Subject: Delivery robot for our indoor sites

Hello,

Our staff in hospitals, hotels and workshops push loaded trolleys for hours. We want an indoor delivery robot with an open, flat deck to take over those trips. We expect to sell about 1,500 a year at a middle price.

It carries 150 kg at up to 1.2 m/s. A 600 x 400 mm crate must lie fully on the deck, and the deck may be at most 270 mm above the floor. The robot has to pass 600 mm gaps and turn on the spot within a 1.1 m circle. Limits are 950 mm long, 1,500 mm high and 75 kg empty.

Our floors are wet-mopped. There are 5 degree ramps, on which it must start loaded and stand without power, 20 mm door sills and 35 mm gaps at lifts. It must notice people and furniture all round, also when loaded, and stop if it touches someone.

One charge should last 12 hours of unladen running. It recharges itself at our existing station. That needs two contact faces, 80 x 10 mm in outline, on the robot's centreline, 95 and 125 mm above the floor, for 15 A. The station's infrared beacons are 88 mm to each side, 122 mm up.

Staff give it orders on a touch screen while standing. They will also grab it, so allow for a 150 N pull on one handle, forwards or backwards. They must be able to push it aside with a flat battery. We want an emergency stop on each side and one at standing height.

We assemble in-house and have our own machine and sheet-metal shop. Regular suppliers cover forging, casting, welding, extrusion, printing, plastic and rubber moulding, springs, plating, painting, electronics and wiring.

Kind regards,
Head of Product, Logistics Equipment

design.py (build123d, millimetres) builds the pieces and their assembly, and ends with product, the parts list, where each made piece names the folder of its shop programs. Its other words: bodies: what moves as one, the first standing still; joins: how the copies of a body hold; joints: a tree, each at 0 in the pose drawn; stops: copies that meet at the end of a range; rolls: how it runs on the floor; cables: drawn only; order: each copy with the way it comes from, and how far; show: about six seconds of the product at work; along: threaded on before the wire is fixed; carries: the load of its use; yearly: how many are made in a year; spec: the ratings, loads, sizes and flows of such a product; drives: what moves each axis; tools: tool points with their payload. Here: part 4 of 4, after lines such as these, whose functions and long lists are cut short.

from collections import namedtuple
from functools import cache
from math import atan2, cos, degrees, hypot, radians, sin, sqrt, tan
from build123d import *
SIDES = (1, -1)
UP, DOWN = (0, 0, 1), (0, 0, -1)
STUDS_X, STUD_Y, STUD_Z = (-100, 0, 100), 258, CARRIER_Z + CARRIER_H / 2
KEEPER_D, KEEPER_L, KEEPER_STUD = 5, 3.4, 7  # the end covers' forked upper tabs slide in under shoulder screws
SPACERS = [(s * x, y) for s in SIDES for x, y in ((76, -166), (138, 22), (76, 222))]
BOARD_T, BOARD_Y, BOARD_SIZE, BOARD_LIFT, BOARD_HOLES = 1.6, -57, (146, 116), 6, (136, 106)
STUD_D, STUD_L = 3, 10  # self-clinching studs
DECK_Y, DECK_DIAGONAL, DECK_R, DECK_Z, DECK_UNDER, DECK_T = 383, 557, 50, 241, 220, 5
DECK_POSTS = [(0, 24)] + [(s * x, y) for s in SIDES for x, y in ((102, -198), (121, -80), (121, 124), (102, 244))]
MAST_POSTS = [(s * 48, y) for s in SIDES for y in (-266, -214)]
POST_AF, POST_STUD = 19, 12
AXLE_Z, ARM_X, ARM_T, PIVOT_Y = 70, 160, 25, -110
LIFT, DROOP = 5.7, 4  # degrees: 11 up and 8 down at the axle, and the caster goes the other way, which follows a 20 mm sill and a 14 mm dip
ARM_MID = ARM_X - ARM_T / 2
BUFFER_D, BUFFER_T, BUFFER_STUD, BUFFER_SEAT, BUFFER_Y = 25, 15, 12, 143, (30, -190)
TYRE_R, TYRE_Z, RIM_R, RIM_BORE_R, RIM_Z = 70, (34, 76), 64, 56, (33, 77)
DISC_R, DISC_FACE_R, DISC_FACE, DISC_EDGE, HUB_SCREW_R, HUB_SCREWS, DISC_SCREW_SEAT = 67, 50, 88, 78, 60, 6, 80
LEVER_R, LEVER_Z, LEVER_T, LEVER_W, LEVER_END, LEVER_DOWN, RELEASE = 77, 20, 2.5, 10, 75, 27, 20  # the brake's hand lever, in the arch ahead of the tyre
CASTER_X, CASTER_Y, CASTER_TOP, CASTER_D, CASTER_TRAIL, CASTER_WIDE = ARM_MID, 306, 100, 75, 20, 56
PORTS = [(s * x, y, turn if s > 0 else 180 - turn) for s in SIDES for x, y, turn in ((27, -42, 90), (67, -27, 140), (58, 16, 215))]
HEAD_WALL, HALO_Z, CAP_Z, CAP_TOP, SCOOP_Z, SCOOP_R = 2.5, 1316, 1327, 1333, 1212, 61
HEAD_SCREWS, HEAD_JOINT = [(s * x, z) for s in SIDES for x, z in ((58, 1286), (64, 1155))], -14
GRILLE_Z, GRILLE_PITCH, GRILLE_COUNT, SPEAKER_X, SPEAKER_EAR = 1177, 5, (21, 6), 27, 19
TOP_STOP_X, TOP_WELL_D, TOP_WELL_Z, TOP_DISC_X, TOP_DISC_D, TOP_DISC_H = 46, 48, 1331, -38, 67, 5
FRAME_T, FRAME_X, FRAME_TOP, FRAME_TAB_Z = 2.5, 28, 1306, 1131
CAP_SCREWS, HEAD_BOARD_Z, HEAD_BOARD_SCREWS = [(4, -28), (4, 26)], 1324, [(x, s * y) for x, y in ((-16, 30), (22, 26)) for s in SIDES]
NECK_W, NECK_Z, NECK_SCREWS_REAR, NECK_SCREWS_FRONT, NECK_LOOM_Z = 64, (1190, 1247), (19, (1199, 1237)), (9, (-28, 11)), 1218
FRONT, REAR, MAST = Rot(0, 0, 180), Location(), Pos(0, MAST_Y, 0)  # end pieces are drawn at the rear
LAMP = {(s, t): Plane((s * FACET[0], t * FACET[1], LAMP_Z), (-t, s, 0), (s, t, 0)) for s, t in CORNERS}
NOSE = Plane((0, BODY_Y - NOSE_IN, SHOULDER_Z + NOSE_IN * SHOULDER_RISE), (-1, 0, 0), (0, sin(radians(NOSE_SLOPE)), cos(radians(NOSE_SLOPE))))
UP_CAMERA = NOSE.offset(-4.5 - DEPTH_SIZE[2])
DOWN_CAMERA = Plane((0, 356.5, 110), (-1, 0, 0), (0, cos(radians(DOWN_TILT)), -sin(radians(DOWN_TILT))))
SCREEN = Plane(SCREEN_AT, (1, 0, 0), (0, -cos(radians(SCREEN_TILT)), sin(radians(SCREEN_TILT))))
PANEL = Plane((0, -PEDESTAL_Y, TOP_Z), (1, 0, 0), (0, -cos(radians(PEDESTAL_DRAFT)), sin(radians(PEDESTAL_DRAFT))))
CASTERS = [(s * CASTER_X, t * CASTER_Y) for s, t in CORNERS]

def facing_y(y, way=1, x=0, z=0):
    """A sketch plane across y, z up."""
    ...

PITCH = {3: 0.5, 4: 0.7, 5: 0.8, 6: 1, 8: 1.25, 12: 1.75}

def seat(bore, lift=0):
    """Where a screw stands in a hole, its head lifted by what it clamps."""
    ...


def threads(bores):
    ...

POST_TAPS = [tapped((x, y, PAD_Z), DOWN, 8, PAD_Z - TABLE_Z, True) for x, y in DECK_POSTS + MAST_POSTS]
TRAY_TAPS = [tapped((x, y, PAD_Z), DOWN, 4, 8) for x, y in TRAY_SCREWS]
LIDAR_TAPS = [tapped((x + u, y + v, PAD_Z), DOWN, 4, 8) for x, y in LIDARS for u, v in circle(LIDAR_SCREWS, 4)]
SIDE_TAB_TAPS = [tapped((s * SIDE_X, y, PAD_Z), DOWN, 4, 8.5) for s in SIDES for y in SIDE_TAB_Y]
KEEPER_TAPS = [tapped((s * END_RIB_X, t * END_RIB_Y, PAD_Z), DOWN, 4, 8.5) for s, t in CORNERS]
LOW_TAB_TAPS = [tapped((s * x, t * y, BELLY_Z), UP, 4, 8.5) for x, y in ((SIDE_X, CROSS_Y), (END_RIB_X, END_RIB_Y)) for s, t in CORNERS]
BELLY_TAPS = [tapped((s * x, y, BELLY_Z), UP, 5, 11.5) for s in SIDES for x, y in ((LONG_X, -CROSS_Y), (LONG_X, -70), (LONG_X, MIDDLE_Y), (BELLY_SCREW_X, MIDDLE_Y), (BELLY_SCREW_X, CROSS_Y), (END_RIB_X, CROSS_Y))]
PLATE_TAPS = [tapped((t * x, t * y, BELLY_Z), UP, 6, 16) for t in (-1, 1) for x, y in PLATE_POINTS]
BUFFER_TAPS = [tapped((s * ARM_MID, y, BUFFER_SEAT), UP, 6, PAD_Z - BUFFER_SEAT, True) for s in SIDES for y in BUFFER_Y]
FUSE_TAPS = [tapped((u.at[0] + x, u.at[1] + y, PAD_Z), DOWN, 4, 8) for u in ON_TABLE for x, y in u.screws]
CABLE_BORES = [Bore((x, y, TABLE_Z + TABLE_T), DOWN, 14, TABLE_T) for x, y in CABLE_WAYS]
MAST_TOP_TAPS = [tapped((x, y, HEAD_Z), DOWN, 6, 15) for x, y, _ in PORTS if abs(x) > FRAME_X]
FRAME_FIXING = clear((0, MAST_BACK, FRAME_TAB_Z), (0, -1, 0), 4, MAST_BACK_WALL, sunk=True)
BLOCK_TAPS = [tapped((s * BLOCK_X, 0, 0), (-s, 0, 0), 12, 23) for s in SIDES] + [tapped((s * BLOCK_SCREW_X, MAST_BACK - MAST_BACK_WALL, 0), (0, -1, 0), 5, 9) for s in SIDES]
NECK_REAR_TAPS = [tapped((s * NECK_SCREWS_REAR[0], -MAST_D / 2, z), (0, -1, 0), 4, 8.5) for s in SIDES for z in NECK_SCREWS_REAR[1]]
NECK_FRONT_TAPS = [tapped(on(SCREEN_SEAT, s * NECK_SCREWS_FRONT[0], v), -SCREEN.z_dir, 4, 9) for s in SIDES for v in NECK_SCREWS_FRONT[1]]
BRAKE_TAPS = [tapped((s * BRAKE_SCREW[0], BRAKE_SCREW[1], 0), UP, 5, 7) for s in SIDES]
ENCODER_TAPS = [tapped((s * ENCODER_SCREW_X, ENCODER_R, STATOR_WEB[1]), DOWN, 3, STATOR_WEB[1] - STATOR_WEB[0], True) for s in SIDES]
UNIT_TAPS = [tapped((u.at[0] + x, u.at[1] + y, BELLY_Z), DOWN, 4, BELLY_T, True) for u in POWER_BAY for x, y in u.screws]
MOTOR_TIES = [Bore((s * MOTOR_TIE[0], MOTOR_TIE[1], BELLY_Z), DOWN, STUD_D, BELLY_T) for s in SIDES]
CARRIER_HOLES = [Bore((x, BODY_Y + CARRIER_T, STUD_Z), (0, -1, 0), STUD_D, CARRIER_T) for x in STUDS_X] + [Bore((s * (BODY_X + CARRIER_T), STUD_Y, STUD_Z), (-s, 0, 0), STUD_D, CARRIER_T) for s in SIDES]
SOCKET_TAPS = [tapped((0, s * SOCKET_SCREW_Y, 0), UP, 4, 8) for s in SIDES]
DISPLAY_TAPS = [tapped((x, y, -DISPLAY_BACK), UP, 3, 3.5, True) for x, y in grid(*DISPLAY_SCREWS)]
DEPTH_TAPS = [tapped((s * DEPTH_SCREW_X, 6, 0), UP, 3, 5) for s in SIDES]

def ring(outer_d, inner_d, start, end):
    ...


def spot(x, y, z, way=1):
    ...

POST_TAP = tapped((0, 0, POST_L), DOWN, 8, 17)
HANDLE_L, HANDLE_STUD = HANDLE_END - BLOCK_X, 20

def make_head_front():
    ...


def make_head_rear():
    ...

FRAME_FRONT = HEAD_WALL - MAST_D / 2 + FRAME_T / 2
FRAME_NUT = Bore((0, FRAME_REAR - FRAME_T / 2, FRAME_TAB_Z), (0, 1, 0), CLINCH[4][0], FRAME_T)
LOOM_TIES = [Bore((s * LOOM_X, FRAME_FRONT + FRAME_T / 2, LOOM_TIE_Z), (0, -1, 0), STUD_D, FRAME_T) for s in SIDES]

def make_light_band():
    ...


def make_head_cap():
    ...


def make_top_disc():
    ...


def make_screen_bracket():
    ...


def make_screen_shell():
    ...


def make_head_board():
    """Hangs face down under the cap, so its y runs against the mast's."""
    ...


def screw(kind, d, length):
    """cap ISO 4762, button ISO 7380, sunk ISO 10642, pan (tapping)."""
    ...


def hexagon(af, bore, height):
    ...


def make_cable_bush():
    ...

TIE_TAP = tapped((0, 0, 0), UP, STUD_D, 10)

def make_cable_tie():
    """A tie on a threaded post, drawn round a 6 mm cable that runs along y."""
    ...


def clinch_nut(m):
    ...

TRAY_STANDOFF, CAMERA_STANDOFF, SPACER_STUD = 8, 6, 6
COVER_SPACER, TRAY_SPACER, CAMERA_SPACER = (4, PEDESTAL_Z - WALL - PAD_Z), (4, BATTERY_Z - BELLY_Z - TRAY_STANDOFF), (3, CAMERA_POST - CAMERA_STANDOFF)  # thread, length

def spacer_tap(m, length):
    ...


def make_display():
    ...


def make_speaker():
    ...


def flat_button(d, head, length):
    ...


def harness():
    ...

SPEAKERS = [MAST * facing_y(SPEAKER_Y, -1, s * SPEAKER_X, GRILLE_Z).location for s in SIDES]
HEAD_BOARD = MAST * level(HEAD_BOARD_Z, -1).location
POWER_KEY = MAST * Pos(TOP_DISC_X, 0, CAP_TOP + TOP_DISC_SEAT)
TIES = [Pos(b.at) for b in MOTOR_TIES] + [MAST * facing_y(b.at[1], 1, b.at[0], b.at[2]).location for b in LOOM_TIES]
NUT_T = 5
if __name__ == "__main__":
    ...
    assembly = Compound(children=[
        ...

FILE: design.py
        MAST * seat(FRAME_NUT) * clinch_nut(4),  # Frame nut
        MAST * seat(FRAME_FIXING) * screw("sunk", 4, 10),  # Frame tab screw
        *[at * make_cable_bush() for at in [*map(seat, CABLE_BORES), MAST * facing_y(FRAME_FRONT + FRAME_T / 2, z=NECK_LOOM_Z).location]],  # Cable bush
        *[at * Pos(0, 0, -b.depth) * ring(STUD_D, 0, 0, STUD_L) for at, b in zip(TIES, MOTOR_TIES + LOOM_TIES)],  # Tie stud
        *[at * make_cable_tie() for at in TIES],  # Cable tie
        MAST * make_head_front(),  # Head front
        MAST * make_head_rear(),  # Head rear
        *[MAST * facing_y(HEAD_JOINT + HEAD_WALL, 1, x, z).location * screw("pan", 3.5, 13) for x, z in HEAD_SCREWS],  # Head screw
        *[at * make_speaker() for at in SPEAKERS],  # Speaker
        *[at * Pos(0, t * SPEAKER_EAR, 2) * screw("pan", 2.2, 6.5) for at in SPEAKERS for t in SIDES],  # Speaker screw
        MAST * make_light_band(),  # Light band
        MAST * make_head_cap(),  # Head cap
        *[MAST * spot(x, y, FRAME_TOP - FRAME_T, -1).location * screw("pan", 3.5, 13) for x, y in CAP_SCREWS],  # Cap screw
        HEAD_BOARD * make_head_board(),  # Head board
        *[HEAD_BOARD * Pos(x, -y, BOARD_T) * screw("pan", 2.2, 6.5) for x, y in HEAD_BOARD_SCREWS],  # Head board screw
        MAST * Pos(TOP_DISC_X, 0, CAP_TOP) * make_top_disc(),  # Top disc
        POWER_KEY * flat_button(16, 19, 22),  # Power button
        MAST * Pos(TOP_DISC_X, 0, CAP_TOP - HEAD_WALL - 3) * hexagon(19, 16, 3),  # Power button nut
        MAST * make_screen_bracket(),  # Screen bracket
        *[MAST * seat(b, HEAD_WALL + FRAME_T) * screw("button", 4, 12) for b in NECK_REAR_TAPS],  # Neck screw
        SCREEN.location * make_screen_shell(),  # Screen shell
        *[MAST * seat(b, HEAD_WALL) * screw("button", 4, 10) for b in NECK_FRONT_TAPS],  # Screen screw
        SCREEN.location * make_display(),  # Display
        *[SCREEN.location * seat(b, 2) * screw("button", 3, 5) for b in DISPLAY_TAPS],  # Display screw
    ])

# ---------------------------------------------------------------- the product

GREY, DARK, BLACK, LIGHT, COATED = "#484b4e plastic", "#3a3b3d plastic", "#151516 plastic", "#55c3f7 plastic", "#2c2d2f paint"
ALLOY, STEEL, CAST = "aluminium 6061-T6", "free-cutting steel 11SMnPb30", "aluminium A356"
X, Y, NEG_X, NEG_Y = (1, 0, 0), (0, 1, 0), (-1, 0, 0), (0, -1, 0)
HAND = {1: "left", -1: "right"}
CASTER_NAMES = ["front left", "front right", "rear left", "rear right"]


def made(name, material, finish, **more):
    return {name: {"folder": name.lower().replace(" ", "_"), "material": material, "finish": finish, **more}}


def bought(name, what, finish, grams, **more):
    return {name: {"bought": what, "finish": finish, "grams": grams, **more}}


def standard(what, *names, finish=None):
    return {name: {"bought": what, **({"finish": finish} if finish else {})} for name in names}


def thread(male, d, pitch, start, end):
    return {"male": male, "d": d, "pitch": pitch, "from": [0, 0, start], "to": [0, 0, end]}


def spacer(name, m, length, grams):
    return bought(name, f"hexagon spacer M{m} x {length:g}, male and female", "brass", grams, threads=[thread(True, m, PITCH[m], 0, -SPACER_STUD), *threads([spacer_tap(m, length)])])


def each(name, count, start=0):
    return [f"{name}-{start + k + 1}" for k in range(count)]


def share(name, count, k):
    """The copies that belong to the k-th of several like groups."""
    return each(name, count, k * count)


def put(copies, way=None, travel=30):
    step = {"put": [copies] if isinstance(copies, str) else copies}
    return step | {"from": list(way), "travel": travel} if way else step


def group(name, *steps):
    return {"group": name, "steps": list(steps)}


def caster_steps(n):
    return [put([f"Caster plate-{n}", f"Caster fork-{n}", f"Caster wheels-{n}"], DOWN, 80), put(share("Caster screw", 4, n - 1), DOWN)]


def drive_steps(k, s):
    """The shield's seal goes over the axle's flat on a fitting sleeve."""
    n, out, back = k + 1, (s, 0, 0), (-s, 0, 0)
    return [
        group(f"shield {n}", put(f"Inner shield-{n}"), put(f"Axle seal-{n}", out), put([f"Large bearing inner-{n}", f"Large bearing outer-{n}"], out), put(f"Hub O-ring-{2 * k + 1}", out)),
        group(f"rim {n}", put(f"Rim-{n}"), put(f"Tyre-{n}") | {"in_place": "poured"}, put(f"Magnet ring-{n}", out, 50)),
        group(f"disc {n}", put(f"Wheel disc-{n}"), put(f"Shim-{n}", back), put([f"Small bearing inner-{n}", f"Small bearing outer-{n}"], back), put(f"Encoder ring-{n}", back), put(f"Hub O-ring-{2 * n}", back)),
        group(f"arm {n}", put(f"Swing arm-{n}"), put(f"Bush-{2 * k + 1}", X), put(f"Bush-{2 * n}", NEG_X), *caster_steps(n)),
        group(f"drive {n}", put(f"Axle-{n}"), put(f"Key-{n}", DOWN), put(f"Stator-{n}", out, 60), put(f"Encoder head-{n}", out), put(share("Encoder screw", 2, k), out), put(f"Axle grommet-{n}", back),
              put(f"@shield {n}", back, 80), put(f"@rim {n}", out, 70), put(share("Shield screw", HUB_SCREWS, k), back), put(f"@disc {n}", out), put(share("Disc screw", HUB_SCREWS, k), out),
              put([f"Brake-{n}", f"Brake disc-{n}", f"Brake lever-{n}"], back, 110), put(f"@arm {n}", UP, 70), put(f"Axle clamp-{n}", DOWN, 70), put(share("Clamp screw", 2, k), DOWN, 40), put(share("Brake screw", 2, k), back, 40)),
        put(share("Buffer", 2, k), DOWN), put(f"@drive {n}", DOWN, 170), put(f"Pivot pin-{n}", out, 120), put(share("Pin screw", 2, k), DOWN),
    ]


def stop_steps(n, out):
    return [put([f"Stop switch-{n}", f"Stop button-{n}"], out, 60), put(f"Panel nut-{n}", -Vector(out), 60)]


def end_steps(k, name, t):
    n, out, back = k + 1, (0, t, 0), (0, -t, 0)
    steps = [put(f"{name} cover-1"), put(f"{name} band-1", out, 130)]
    for m, s in zip((2 * k + 1, 2 * n), SIDES):
        inward = -LAMP[s, t].z_dir
        steps += [put(f"Lamp lens-{m}", inward), put(f"Lamp board-{m}", inward), put(share("Lamp screw", 2, m - 1), inward)]
    if t < 0:
        steps += [put("Nose window-1", (0, -NOSE.z_dir.Y, NOSE.z_dir.Z))]
    else:
        steps += [put(each("Dock eye", 2), back), put(each("Dock receiver", 2), back), put(each("Charging strip", 2), out), put(each("Strip sleeve", 4), back), put(each("Strip lug", 2) + each("Strip washer", 2), back), put(each("Strip screw", 4), back)]
    studs, washers, nuts = (share(f"Bumper {piece}", len(CARRIER_HOLES), k) for piece in ("stud", "washer", "nut"))
    ways = [Vector(b.way) * t for b in CARRIER_HOLES]
    fixings = [[put(washer, way, 10), put(nut, way, 10)] for washer, nut, way in zip(washers, nuts, ways)]
    pressed, end = [put(stud, -way, 15) for stud, way in zip(studs, ways)], len(STUDS_X)
    steps += [put(f"@carrier {n}", out, 210), *sum(fixings[:end], []), *pressed[end:], put(f"Safety edge-{n}", out, 180), put(f"Bumper-{n}", out, 210)]
    return [group(f"carrier {n}", put(f"Bumper carrier-{n}"), *pressed[:end]), group(f"{name} end", *steps), put(f"@{name} end", out, 220), *sum(fixings[end:], [])]


def order():
    return [
        put("Chassis-1"), put(each("Cable bush", len(CABLE_BORES)), UP),
        *caster_steps(3), *caster_steps(4),
        *[step for k, s in enumerate(SIDES) for step in drive_steps(k, s)],
        group("battery tray", put("Battery tray-1"), put(each("Tray standoff", 4), UP, 20), put(each("Tray spacer", 4), DOWN), put("Battery socket-1", UP), put(each("Socket screw", 2), DOWN)),
        group("belly", put("Belly plate-1"), put(["Motor driver-1", "Converter 12 V-1", "Converter 5 V-1", "Contactor-1", "Safety controller-1"], UP), put(each("Unit screw", len(UNIT_TAPS)), UP),
              put(each("Tie stud", 2), DOWN), put(each("Cable tie", 2), UP), put("@battery tray", UP, 60), put(each("Spacer screw", 4), DOWN), put("Earthing strap-1", DOWN), put("Strap screw-1", DOWN)),
        put("@belly", DOWN, 130), put(each("Belly screw", len(BELLY_TAPS)), DOWN),
        put(each("Post", len(POST_TAPS)), UP), put(each("Cover spacer", len(SPACERS)), UP), put(each("Cover keeper", len(KEEPER_TAPS)), UP),
        put(["Fuse block-1", "Charge relay-1"], UP), put(each("Fuse block screw", len(FUSE_TAPS)), UP),
        group("electronics", put("Electronics tray-1"), put(each("Board standoff", 4) + each("Computer nut", 4), DOWN), put("Control board-1", UP), put(each("Board screw", 4), UP), put("Computer-1", UP), put(each("Computer screw", 4), UP)),
        put("@electronics", UP, 80), put(each("Tray screw", len(TRAY_TAPS)), UP),
        put(each("Lidar", 2), UP), put(each("Lidar screw", len(LIDAR_TAPS)), UP),
        group("cameras", put("Camera bracket-1"), *[step for k, plane in enumerate((UP_CAMERA, DOWN_CAMERA)) for out in [Vector(0, -plane.z_dir.Y, plane.z_dir.Z)]
                                                     for step in (put(f"Depth camera-{k + 1}", out), put(share("Depth camera screw", 2, k), -out, 10))]),
        put("@cameras", UP, 90), put(each("Bracket screw", 2), UP),
        put("Left panel-1", X, 80), put("Right panel-1", NEG_X, 80),
        *end_steps(0, "Front", -1), *end_steps(1, "Rear", 1),
        put(each("Cover screw", len(SIDE_TAB_TAPS)), UP), put(each("Cover screw", len(LOW_TAB_TAPS), len(SIDE_TAB_TAPS)), DOWN),
        put(each("Bumper plate", 2), DOWN), put(each("Plate screw", len(PLATE_TAPS)), DOWN),
        group("top", put("Top cover-1"), put("Reset button-1", UP), put("Panel nut-4", DOWN), put(each("Panel insert", 2), PANEL.z_dir), put("Pedestal panel-1", PANEL.z_dir), put(each("Panel screw", 2), PANEL.z_dir)),
        put("@top", UP, 80), put(each("Top cover screw", len(SPACERS)), UP), put(each("Lidar bezel", 2), UP, 60),
        group("mast camera", put("Mast hatch-1"), put(each("Camera standoff", 2), Y), put(each("Camera spacer", 2), NEG_Y), put("Mast camera-1", NEG_Y), put(each("Mast camera screw", 2), NEG_Y)),
        group("screen", put("Screen bracket-1"), put("Screen shell-1", SCREEN.z_dir), put(each("Screen screw", 4), SCREEN.z_dir), put("Display-1", SCREEN.z_dir), put(each("Display screw", 4), -SCREEN.z_dir)),
        group("cap", put("Head cap-1"), put("Top disc-1", UP), put("Power button-1", UP), put("Power button nut-1", DOWN), *stop_steps(3, UP), put("Head board-1", DOWN, 50), put(each("Head board screw", 4), DOWN)),
        group("head frame", put("Head frame-1"), put("Frame nut-1", NEG_Y, 10), put(each("Tie stud", 2, 2), NEG_Y), put(each("Cable tie", 2, 2), Y), put(f"Cable bush-{len(CABLE_BORES) + 1}", Y)),
        group("head rear", put("Head rear-1"), put(each("Speaker", 2), NEG_Y, 50), put(each("Speaker screw", 4), NEG_Y)),
        *[group(f"side stop {n}", put([f"Stop switch-{n}", f"Stop button-{n}"]), put(f"Panel nut-{n}", (-s, 0, 0), 60)) for n, s in zip((1, 2), SIDES)],
        group("mast", put("Mast-1"), put("Handle block-1", UP, 275), put(each("Block screw", 2), Y),
              *[put(f"{piece}-{n}", (s, 0, 0), travel) for n, s in zip((1, 2), SIDES) for piece, travel in (("Handle", 80), ("Grip", 150), ("End cap", 20))],
              put("Mast foot-1", DOWN), put(each("Mast screw", len(PORTS)), DOWN, 40), put("Filler-1", UP, 20), put(each("Filler screw", 2), DOWN),
              put("@mast camera", Y, 90), put(each("Mast hatch screw", 4), Y), put("@head frame", UP), put(each("Frame screw", len(MAST_TOP_TAPS)), UP), put("Frame tab screw-1", Y),
              put("Head front-1", NEG_Y, 60), put("@screen", NEG_Y), put(each("Neck screw", 4), Y), put("Light band-1", UP), put("@cap", UP, 60), put(each("Cap screw", 2), DOWN, 20),
              put("@side stop 1", Y, 60), put("@side stop 2", Y, 60), put("@head rear", Y, 80), put(each("Head screw", 4), Y, 80)),
        put("@mast", UP), put(each("Foot screw", len(MAST_POSTS)), UP, 40),
        {"put": ["Deck-1"], "path": [[0, 0, 30], [0, 200, 0]]}, put(each("Deck screw", len(DECK_POSTS)), UP, 40),
        put("Battery-1", X, 440), put("Hatch-1", X),
    ]


def bodies():
    moving = {}
    for k, s in enumerate(SIDES):
        fixed = {"Swing arm": 1, "Bush": 2, "Caster plate": 1, "Caster screw": 4, "Axle clamp": 1, "Clamp screw": 2, "Axle": 1, "Axle grommet": 1, "Key": 1, "Stator": 1, "Large bearing inner": 1, "Small bearing inner": 1, "Encoder head": 1, "Encoder screw": 2, "Brake": 1, "Brake screw": 2}
        turning = {"Rim": 1, "Tyre": 1, "Magnet ring": 1, "Inner shield": 1, "Wheel disc": 1, "Shield screw": HUB_SCREWS, "Disc screw": HUB_SCREWS, "Hub O-ring": 2, "Axle seal": 1, "Large bearing outer": 1, "Small bearing outer": 1, "Shim": 1, "Encoder ring": 1, "Brake disc": 1}
        for body, pieces in (("arm", fixed), ("wheel", turning), ("lever", {"Brake lever": 1})):
            moving[f"{HAND[s]} {body}"] = [copy for name, count in pieces.items() for copy in share(name, count, k)]
    for n, name in enumerate(CASTER_NAMES, 1):
        moving |= {f"{name} fork": [f"Caster fork-{n}"], f"{name} caster": [f"Caster wheels-{n}"]}
    return {"frame": ["Chassis-1"], **moving}


def joints():
    found = []
    for n, s in enumerate(SIDES, 1):
        found += [{"name": f"{HAND[s]} suspension", "type": "hinge", "on": "frame", "moves": f"{HAND[s]} arm", "at": [s * ARM_MID, PIVOT_Y, AXLE_Z], "axis": X, "range": [-DROOP, LIFT], "holds_by": "load"},
                  {"name": f"{HAND[s]} brake release", "type": "hinge", "on": f"{HAND[s]} arm", "moves": f"{HAND[s]} lever", "at": [s * (ARM_X + LEVER_Z), 0, AXLE_Z], "axis": NEG_X, "range": [0, RELEASE], "holds_by": [f"Brake lever-{n}", f"Brake-{n}"]},
                  {"name": f"{HAND[s]} drive", "type": "hinge", "on": f"{HAND[s]} arm", "moves": f"{HAND[s]} wheel", "at": [s * (ARM_X + sum(TYRE_Z) / 2), 0, AXLE_Z], "axis": X}]
    for name, (x, y) in zip(CASTER_NAMES, CASTERS):
        found += [{"name": f"{name} swivel", "type": "hinge", "on": "frame" if y > 0 else f"{HAND[x / CASTER_X]} arm", "moves": f"{name} fork", "at": [x, y, CASTER_TOP - 10], "axis": UP},
                  {"name": f"{name} roll", "type": "hinge", "on": f"{name} fork", "moves": f"{name} caster", "at": [x, y - CASTER_TRAIL, CASTER_D / 2], "axis": X}]
    return found


def joins():
    """Bands, window, lenses and safety edges are stuck with adhesive tape; magnet rings, encoder rings, dock eyes and bumpers with adhesive."""
    pairs = [("Tyre", "Rim", "overmould"), ("Magnet ring", "Rim", "glue"), ("Encoder ring", "Wheel disc", "glue"), ("Stator", "Axle", "press"), ("Axle seal", "Inner shield", "press"),
             ("Large bearing outer", "Inner shield", "press"), ("Small bearing outer", "Wheel disc", "press"),
             ("Axle clamp", "Axle", "clamp"), ("Axle grommet", "Axle", "press"), ("Grip", "Handle", "press"), ("End cap", "Handle", "press"),
             ("Bumper", "Bumper carrier", "glue"), ("Safety edge", "Bumper carrier", "glue"), ("Dock receiver", "Dock eye", "glue")]
    found = [[f"{a}-{n}", f"{b}-{n}", how] for a, b, how in pairs for n in (1, 2)]
    for name, count, host in (("Bush", 2, "Swing arm"), ("Bumper stud", len(CARRIER_HOLES), "Bumper carrier")):
        found += [[copy, f"{host}-{k + 1}", "press"] for k in (0, 1) for copy in share(name, count, k)]
    found += [[copy, "Chassis-1", "press"] for copy in each("Cable bush", len(CABLE_BORES))] + [[f"Cable bush-{len(CABLE_BORES) + 1}", "Head frame-1", "press"], ["Frame nut-1", "Head frame-1", "press"]]
    found += [[copy, host, "press"] for k, host in enumerate(("Belly plate-1", "Head frame-1")) for copy in share("Tie stud", 2, k)]
    found += [[copy, f"{end} band-1", "glue"] for k, end in enumerate(("Front", "Rear")) for copy in share("Lamp lens", 2, k)]
    found += [[copy, host, how] for name, count, host, how in (("Tray standoff", 4, "Battery tray-1", "press"), ("Board standoff", 4, "Electronics tray-1", "press"), ("Computer nut", 4, "Electronics tray-1", "press"), ("Panel insert", 2, "Top cover-1", "press"),
                                                                   ("Camera standoff", 2, "Mast hatch-1", "press"), ("Dock eye", 2, "Rear cover-1", "glue"), ("Lidar bezel", 2, "Top cover-1", "snap")) for copy in each(name, count)]
    return found + [["Front band-1", "Front cover-1", "glue"], ["Rear band-1", "Rear cover-1", "glue"], ["Nose window-1", "Front cover-1", "glue"], ["Bumper-1", "Front cover-1", "glue"], ["Bumper-2", "Rear cover-1", "glue"],
                    ["Hatch-1", "Left panel-1", "snap"], ["Battery-1", "Battery tray-1", "snap"]]  # the pack's own latch drops into the tray's slot and is lifted by a finger


CASTER = "twin-wheel swivel castor 75 mm, polyurethane, sealed ball races, 100 kg"
MOTOR = "frameless outer-rotor brushless motor 112 x 26, 27 slots, 30 poles, 24 V 150 W, 8.5 N m rated, 25.5 N m peak, with three Hall sensors and thermistor"
BRAKE = "spring-applied holding brake 24 V 14 W, 12 N m, with latching hand release and release switch"
STOP = "emergency stop switch 22 mm, twist to release, 2 NC, 24 V 3 A"
PANEL_THREAD = [thread(True, 22, 1, 0, -12)]

product = {
    "name": "Delivery robot with flat deck",
    "yearly": 1500,
    "pieces": {
        **made("Chassis", CAST, COATED, threads=threads(POST_TAPS + BUFFER_TAPS)), **made("Deck", CAST, "#616365 paint"),
        **made("Post", STEEL, "zinc steel", threads=[thread(True, 8, PITCH[8], 0, -POST_STUD), *threads([POST_TAP])]),
        **made("Belly plate", "mild steel S235", "zinc steel"), **made("Battery tray", "steel DC01", "zinc steel"),
        **made("Electronics tray", "aluminium 5052-H32", "aluminium"), **made("Camera bracket", "aluminium 5052-H32", "aluminium"),
        **made("Swing arm", CAST, COATED), **made("Axle clamp", "structural steel S355", "zinc steel"), **made("Bush", "phosphor bronze", "bronze"), **made("Pivot pin", "steel C45", "steel"),
        **made("Axle", "steel C45", "steel"), **made("Rim", ALLOY, COATED), **made("Tyre", "TPU", "#303133 plastic"), **made("Inner shield", ALLOY, COATED), **made("Wheel disc", ALLOY, "#494b4a paint"),
        **made("Front cover", "ABS", GREY), **made("Rear cover", "ABS", GREY), **made("Left panel", "ABS", GREY), **made("Right panel", "ABS", GREY), **made("Hatch", "ABS", GREY),
        **made("Top cover", "ABS", GREY), **made("Lidar bezel", "ABS", GREY), **made("Pedestal panel", "ABS", GREY), **made("Filler", "ABS", "#585b5e plastic"),
        **made("Front band", "acrylic", BLACK), **made("Rear band", "acrylic", BLACK), **made("Nose window", "acrylic", "#6a6a6c plastic"), **made("Lamp lens", "PC", LIGHT), **made("Dock eye", "ABS", DARK),
        **made("Charging strip", "copper", "nickel"), **made("Bumper", "rubber EPDM", "#434445 plastic"), **made("Bumper carrier", "steel DC01", "zinc steel"), **made("Bumper plate", "structural steel S355", COATED),
        **made("Mast foot", ALLOY, "#45484b paint"), **made("Mast", "aluminium 6063-T6", "#484b4e paint"), **made("Mast hatch", "aluminium 5052-H32", "#484b4e paint"),
        **made("Handle block", ALLOY, "aluminium", threads=threads(BLOCK_TAPS)), **made("Handle", "tempered steel 42CrMo4", "#3a3b3d paint", threads=[thread(True, 12, PITCH[12], 0, -HANDLE_STUD)]),
        **made("Grip", "rubber EPDM", "#3b3b3c plastic"), **made("End cap", "acetal (POM)", DARK),
        **made("Head frame", "steel DC01", "zinc steel"), **made("Head front", "ABS", GREY), **made("Head rear", "ABS", GREY), **made("Light band", "PC", LIGHT), **made("Head cap", "ABS", GREY), **made("Top disc", "ABS", DARK),
        **made("Screen bracket", "aluminium 6063-T6", COATED), **made("Screen shell", "ABS", DARK),
        **made("Control board", "FR4", "green"), **made("Lamp board", "FR4", "white"), **made("Head board", "FR4", "white"),
        **bought("Caster plate", CASTER, "zinc steel", 330), **bought("Caster fork", CASTER, "blackened steel", 400), **bought("Caster wheels", CASTER, "#2c2c2d plastic", 330),
        **bought("Stator", MOTOR, "copper", 1150, threads=threads(ENCODER_TAPS)), **bought("Magnet ring", MOTOR, "steel", 370),
        **bought("Brake", BRAKE, "blackened steel", 760, threads=threads(BRAKE_TAPS)), **bought("Brake disc", BRAKE, "steel", 90), **bought("Brake lever", BRAKE, "blackened steel", 50),
        **bought("Encoder ring", "magnetic pole ring 56 x 40 x 2.5", "#3b3330 plastic", 12), **bought("Encoder head", "magnetic encoder read head, 1024 lines, 5 V", "green plastic", 3),
        **bought("Axle seal", "radial shaft seal 20 x 28 x 4", "black rubber", 3, material="rubber NBR"), **bought("Key", "parallel key DIN 6885 A 4 x 4 x 10", "steel", 1),
        **bought("Buffer", "rubber buffer 25 x 15 with M6 stud", "black rubber", 16, material="rubber NR", threads=[thread(True, 6, PITCH[6], 0, BUFFER_STUD)]),
        **bought("Cover keeper", "shoulder screw M4, shoulder 5 x 3.4", "zinc steel", 3, threads=[thread(True, 4, PITCH[4], 0, -KEEPER_STUD)]), **bought("Shim", "shim ring DIN 988 22 x 32 x 0.3", "steel", 1),
        **bought("Axle grommet", "sealing sleeve for a 6 mm cable in an 8 mm bore", "black rubber", 1, material="rubber NBR"), **bought("Cable tie", "cable tie on a 20 mm post, M3", "black plastic", 1, material="PA6", threads=threads([TIE_TAP])),
        **bought("Strip sleeve", "brass spacer sleeve 6 x 4.3 x 3", "brass", 0.35), **bought("Strip lug", "angled ring terminal M4 for 2.5 mm2", "tin", 1),
        **bought("Battery", "lithium-ion battery pack 25.6 V 30 Ah, 7 x 6 cells 21700, with protection board, fuse, thermistor, charging socket and latch", "#27313c paint", 4900),
        **bought("Battery socket", "blind-mate battery connector 60 V 50 A, with guide pins, floating contacts and signal pins", "black plastic", 70, threads=threads(SOCKET_TAPS)),
        **bought("Motor driver", "two-channel servo driver 24 V, 15 A rated and 30 A peak a channel, CAN, with brake chopper, logic supply input and two-channel safe torque off", "black paint", 430),
        **bought("Converter 12 V", "DC-DC converter 24 V to 12 V 8 A", "aluminium", 130), **bought("Converter 5 V", "DC-DC converter 24 V to 5 V 6 A", "aluminium", 130),
        **bought("Fuse block", "fuse block 32 V with negative bus: 40 A main fuse, 20 A and 7.5 A branch fuses", "black plastic", 110),
        **bought("Contactor", "DC contactor 50 A with precharge resistor and mirror contact, coil 24 V 2 W", "black plastic", 190), **bought("Charge relay", "solid-state charge relay 40 V 40 A (ideal diode), fed from its input, with signal contact", "black plastic", 45),
        **bought("Safety controller", "safety controller 24 V 3 W, PL d, CAN, with inputs for two stop channels, two 8k2 edges and reset, and four monitored outputs", "yellow plastic", 160),
        **bought("Computer", "fanless navigation computer 12 V 25 W, with radio, USB hub and audio amplifier", "#30343a paint", 850),
        **bought("Lidar", "2D lidar scanner 360 degrees, 12 V 3 W, Ethernet", "#1a181b plastic", 190),
        **bought("Depth camera", "colour and depth camera, USB, 5 V 2 W", "#2a2b2d paint", 70, threads=threads(DEPTH_TAPS)),
        **bought("Mast camera", "USB board camera with lens, 5 V 1 W", BLACK, 12), **bought("Dock receiver", "infrared docking receiver module 3.3 V", "black plastic", 4),
        **bought("Display", "10.1 inch touch display with cover glass, 12 V 5 W", "#1b1b1c plastic", 430, threads=threads(DISPLAY_TAPS)), **bought("Speaker", "loudspeaker 8 ohm 10 W with foam gasket", "black plastic", 45),
        **bought("Safety edge", "pressure-sensitive switch ribbon 6 x 1.6, 24 V, with 8k2 end resistor", "yellow plastic", 14),
        **bought("Stop switch", STOP, "black plastic", 35, threads=PANEL_THREAD), **bought("Stop button", STOP, "#e8333a plastic", 8),
        **bought("Reset button", "flat push button switch 22 mm, 24 V 1 A", DARK, 18, threads=PANEL_THREAD),
        **bought("Power button", "flat push button switch 16 mm, 24 V 1 A", DARK, 14, threads=[thread(True, 16, 1, 0, -14)]),
        **bought("Panel nut", "panel nut M22 x 1", "black plastic", 3, threads=[thread(False, 22, 1, 0, NUT_T)]), **bought("Power button nut", "panel nut M16 x 1", "nickel", 3, threads=[thread(False, 16, 1, 0, 3)]),
        **spacer("Cover spacer", *COVER_SPACER, 18), **spacer("Tray spacer", *TRAY_SPACER, 10), **spacer("Camera spacer", *CAMERA_SPACER, 10),
        **bought("Cable bush", "cable grommet for a 14 mm hole", "black rubber", 1, material="rubber"), **bought("Earthing strap", "antistatic strap, conductive rubber", "black rubber", 2, material="rubber"),
        **standard("BEARING 6004", "Large bearing inner", "Large bearing outer"), **standard("BEARING 6002", "Small bearing inner", "Small bearing outer"),
        **standard("ORING 109.3x1.5", "Hub O-ring"), **standard("ISO4026 M5x12", "Pin screw"), **standard("ISO7089 M4", "Strip washer"),
        **standard(f"STANDOFF M4x{TRAY_STANDOFF}", "Tray standoff"), **standard("STANDOFF M3x8", "Board standoff"), **standard(f"STANDOFF M3x{CAMERA_STANDOFF}", "Camera standoff"),
        **standard("CLINCH M3", "Computer nut"), **standard("CLINCH M4", "Frame nut"), **standard("STUD M3x10", "Bumper stud", "Tie stud"), **standard("ISO7089 M3", "Bumper washer"), **standard("ISO10511 M3", "Bumper nut"),
        # Every thread in hub motors, suspension, casters, posts, mast and handles is set with medium thread locker. The clamp screws take 13 N m.
        **standard("ISO4762 M8x30", "Clamp screw"), **standard("ISO4762 M8x25", "Deck screw"), **standard("ISO4762 M8x16", "Caster screw"), **standard("ISO4762 M5x30", "Brake screw"),
        **standard("ISO7380 M6x16", "Frame screw"), **standard("ISO7380 M4x12", "Shield screw", "Neck screw"),
        **standard("ISO7380 M4x10", "Cover screw", "Top cover screw", "Screen screw", "Fuse block screw"), **standard("ISO7380 M4x10", "Disc screw", finish="blackened steel"),
        **standard("ISO7380 M4x8", "Socket screw", "Tray screw", "Lidar screw", "Bracket screw", "Strip screw", "Unit screw"), **standard("ISO7380 M4x6", "Strap screw"),

        **standard("ISO7380 M3x6", "Encoder screw", "Board screw", "Depth camera screw", "Mast camera screw"), **standard("ISO7380 M3x6", "Mast hatch screw", "Panel screw", finish="blackened steel"), **standard("ISO7380 M3x8", "Computer screw"),
        **standard("ISO7380 M3x5", "Display screw", finish="blackened steel"),
        **standard("ISO10642 M8x30", "Foot screw"), **standard("ISO10642 M6x30", "Mast screw"), **standard("ISO10642 M5x12", "Block screw", finish="blackened steel"), **standard("ISO10642 M4x10", "Frame tab screw", finish="blackened steel"),
        **standard("ISO10642 M6x20", "Plate screw"), **standard("ISO10642 M5x12", "Belly screw"), **standard("ISO10642 M4x10", "Spacer screw"),
        **standard("TAPPING 2.2x6.5", "Lamp screw", "Speaker screw", "Head board screw"), **standard("INSERT M3x4", "Panel insert"), **standard("TAPPING 2.9x16", "Filler screw"), **standard("TAPPING 3.5x13", "Head screw", "Cap screw"),
    },
    "bodies": bodies(),
    "joins": joins(),
    "joints": joints(),  # the suspension's ends are where the buffers touch; under full load they give a further 3
    "stops": [{"joint": f"{HAND[s]} suspension", "at": at, "between": [f"Swing arm-{n}", f"Buffer-{m}"]} for n, s in zip((1, 2), SIDES) for at, m in ((LIFT, 2 * n - 1), (-DROOP, 2 * n))],
    "drives": [{"joint": f"{HAND[s]} drive", "by": [f"Stator-{n}", f"Magnet ring-{n}"], "rated": 8.5, "peak": 25.5, "speed": 982, "brake": True} for n, s in zip((1, 2), SIDES)],
    "rolls": {"along": NEG_Y, "wheels": [[f"{HAND[s]} drive", f"Tyre-{n}"] for n, s in zip((1, 2), SIDES)] + [[f"{name} roll", f"Caster wheels-{n}"] for n, name in enumerate(CASTER_NAMES, 1)]},
    "tools": [{"on": "Deck-1", "at": [*DECK_POSTS[0], DECK_Z], "payload_kg": 150}],
    "carries": [{"on": ["Deck-1"], "newtons": 1472}],
    # Rails
    #   25.6 V, 40 A fuse: battery, socket, fuse block, on two 6 mm2 cores. Fuses and their terminals lie under the deck.
    #   Charge, 15 A: strips, charge relay, 20 A fuse, on 2.5 mm2. The dock's own voltage turns the relay on, so a flat or switched-off robot charges; it blocks the other way, so the strips are dead off the dock.
    #   25.6 V drive rail, 30 A peak a motor: fuse block, contactor, motor driver, on 6 mm2.
    #   25.6 V switched rail, 7.5 A fuse: fuse block, main relay on the control board. The power button pulls it in and the controller holds it, and lets go before the pack is empty.
    #   25.6 V control rail, 3 A fuse: from the switched rail, for safety controller, brakes, lamps and the driver's logic, which so keeps its rotor angles through a stop. The control board makes its own 5 V and 3.3 V.
    #   12 V 8 A and 5 V 6 A: switched rail, the two converters, computer, which feeds lidars, cameras, display and speakers.
    # Loads
    #   Each motor, with its Hall sensors, encoder and thermistor: one channel of the driver, by a hybrid cable through the axle. CAN joins control board, safety controller, driver and battery.
    #   Safety controller: the three stop switches (two pulse-tested channels in series), both safety edges (watched through their end resistors), reset button and the controller's heartbeat reach it through the control board.
    #     On a stop, a touch, a broken lead or a lost heartbeat the driver brakes the wheels; then torque off, the contactor and the brakes' feed drop. It checks the contactor's mirror contact, and only the reset button arms it again.
    #   Each brake: that feed and a transistor of the control board, which holds it lifted at half voltage, by a four-core cable that also carries the release switch.
    #     With or without power, the lever ahead of each tyre lifts its brake for pushing; the robot does not drive until both are down again.
    #   Docking receivers and the charge relay's signal contact: inputs of the control board. Corner lamps: its outputs.
    #   Head board (light band, the three stops, power button, speakers): the mast loom. Lidars: Ethernet. Cameras and display: USB from the computer.
    "cables": harness(),
    "order": order(),
    "show": [
        {"light": True, "seconds": 0.5},
        {"move": {"roll": -400}, "seconds": 1.3},
        {"move": {f"{name} swivel": 180 for name in CASTER_NAMES}, "seconds": 0.8},
        {"move": {"roll": 500}, "seconds": 2},
        {"move": {"left brake release": RELEASE, "right brake release": RELEASE}, "seconds": 0.5},
        {"move": {"left brake release": 0, "right brake release": 0}, "seconds": 0.5},
    ],
    "spec": {"size": [835, 500, 1350], "grams": 65000, "volts": 25.6, "watts": 64, "run_hours": 12, "loads": [{"on": "Handle-1", "newtons": 150, "way": Y}]},
}
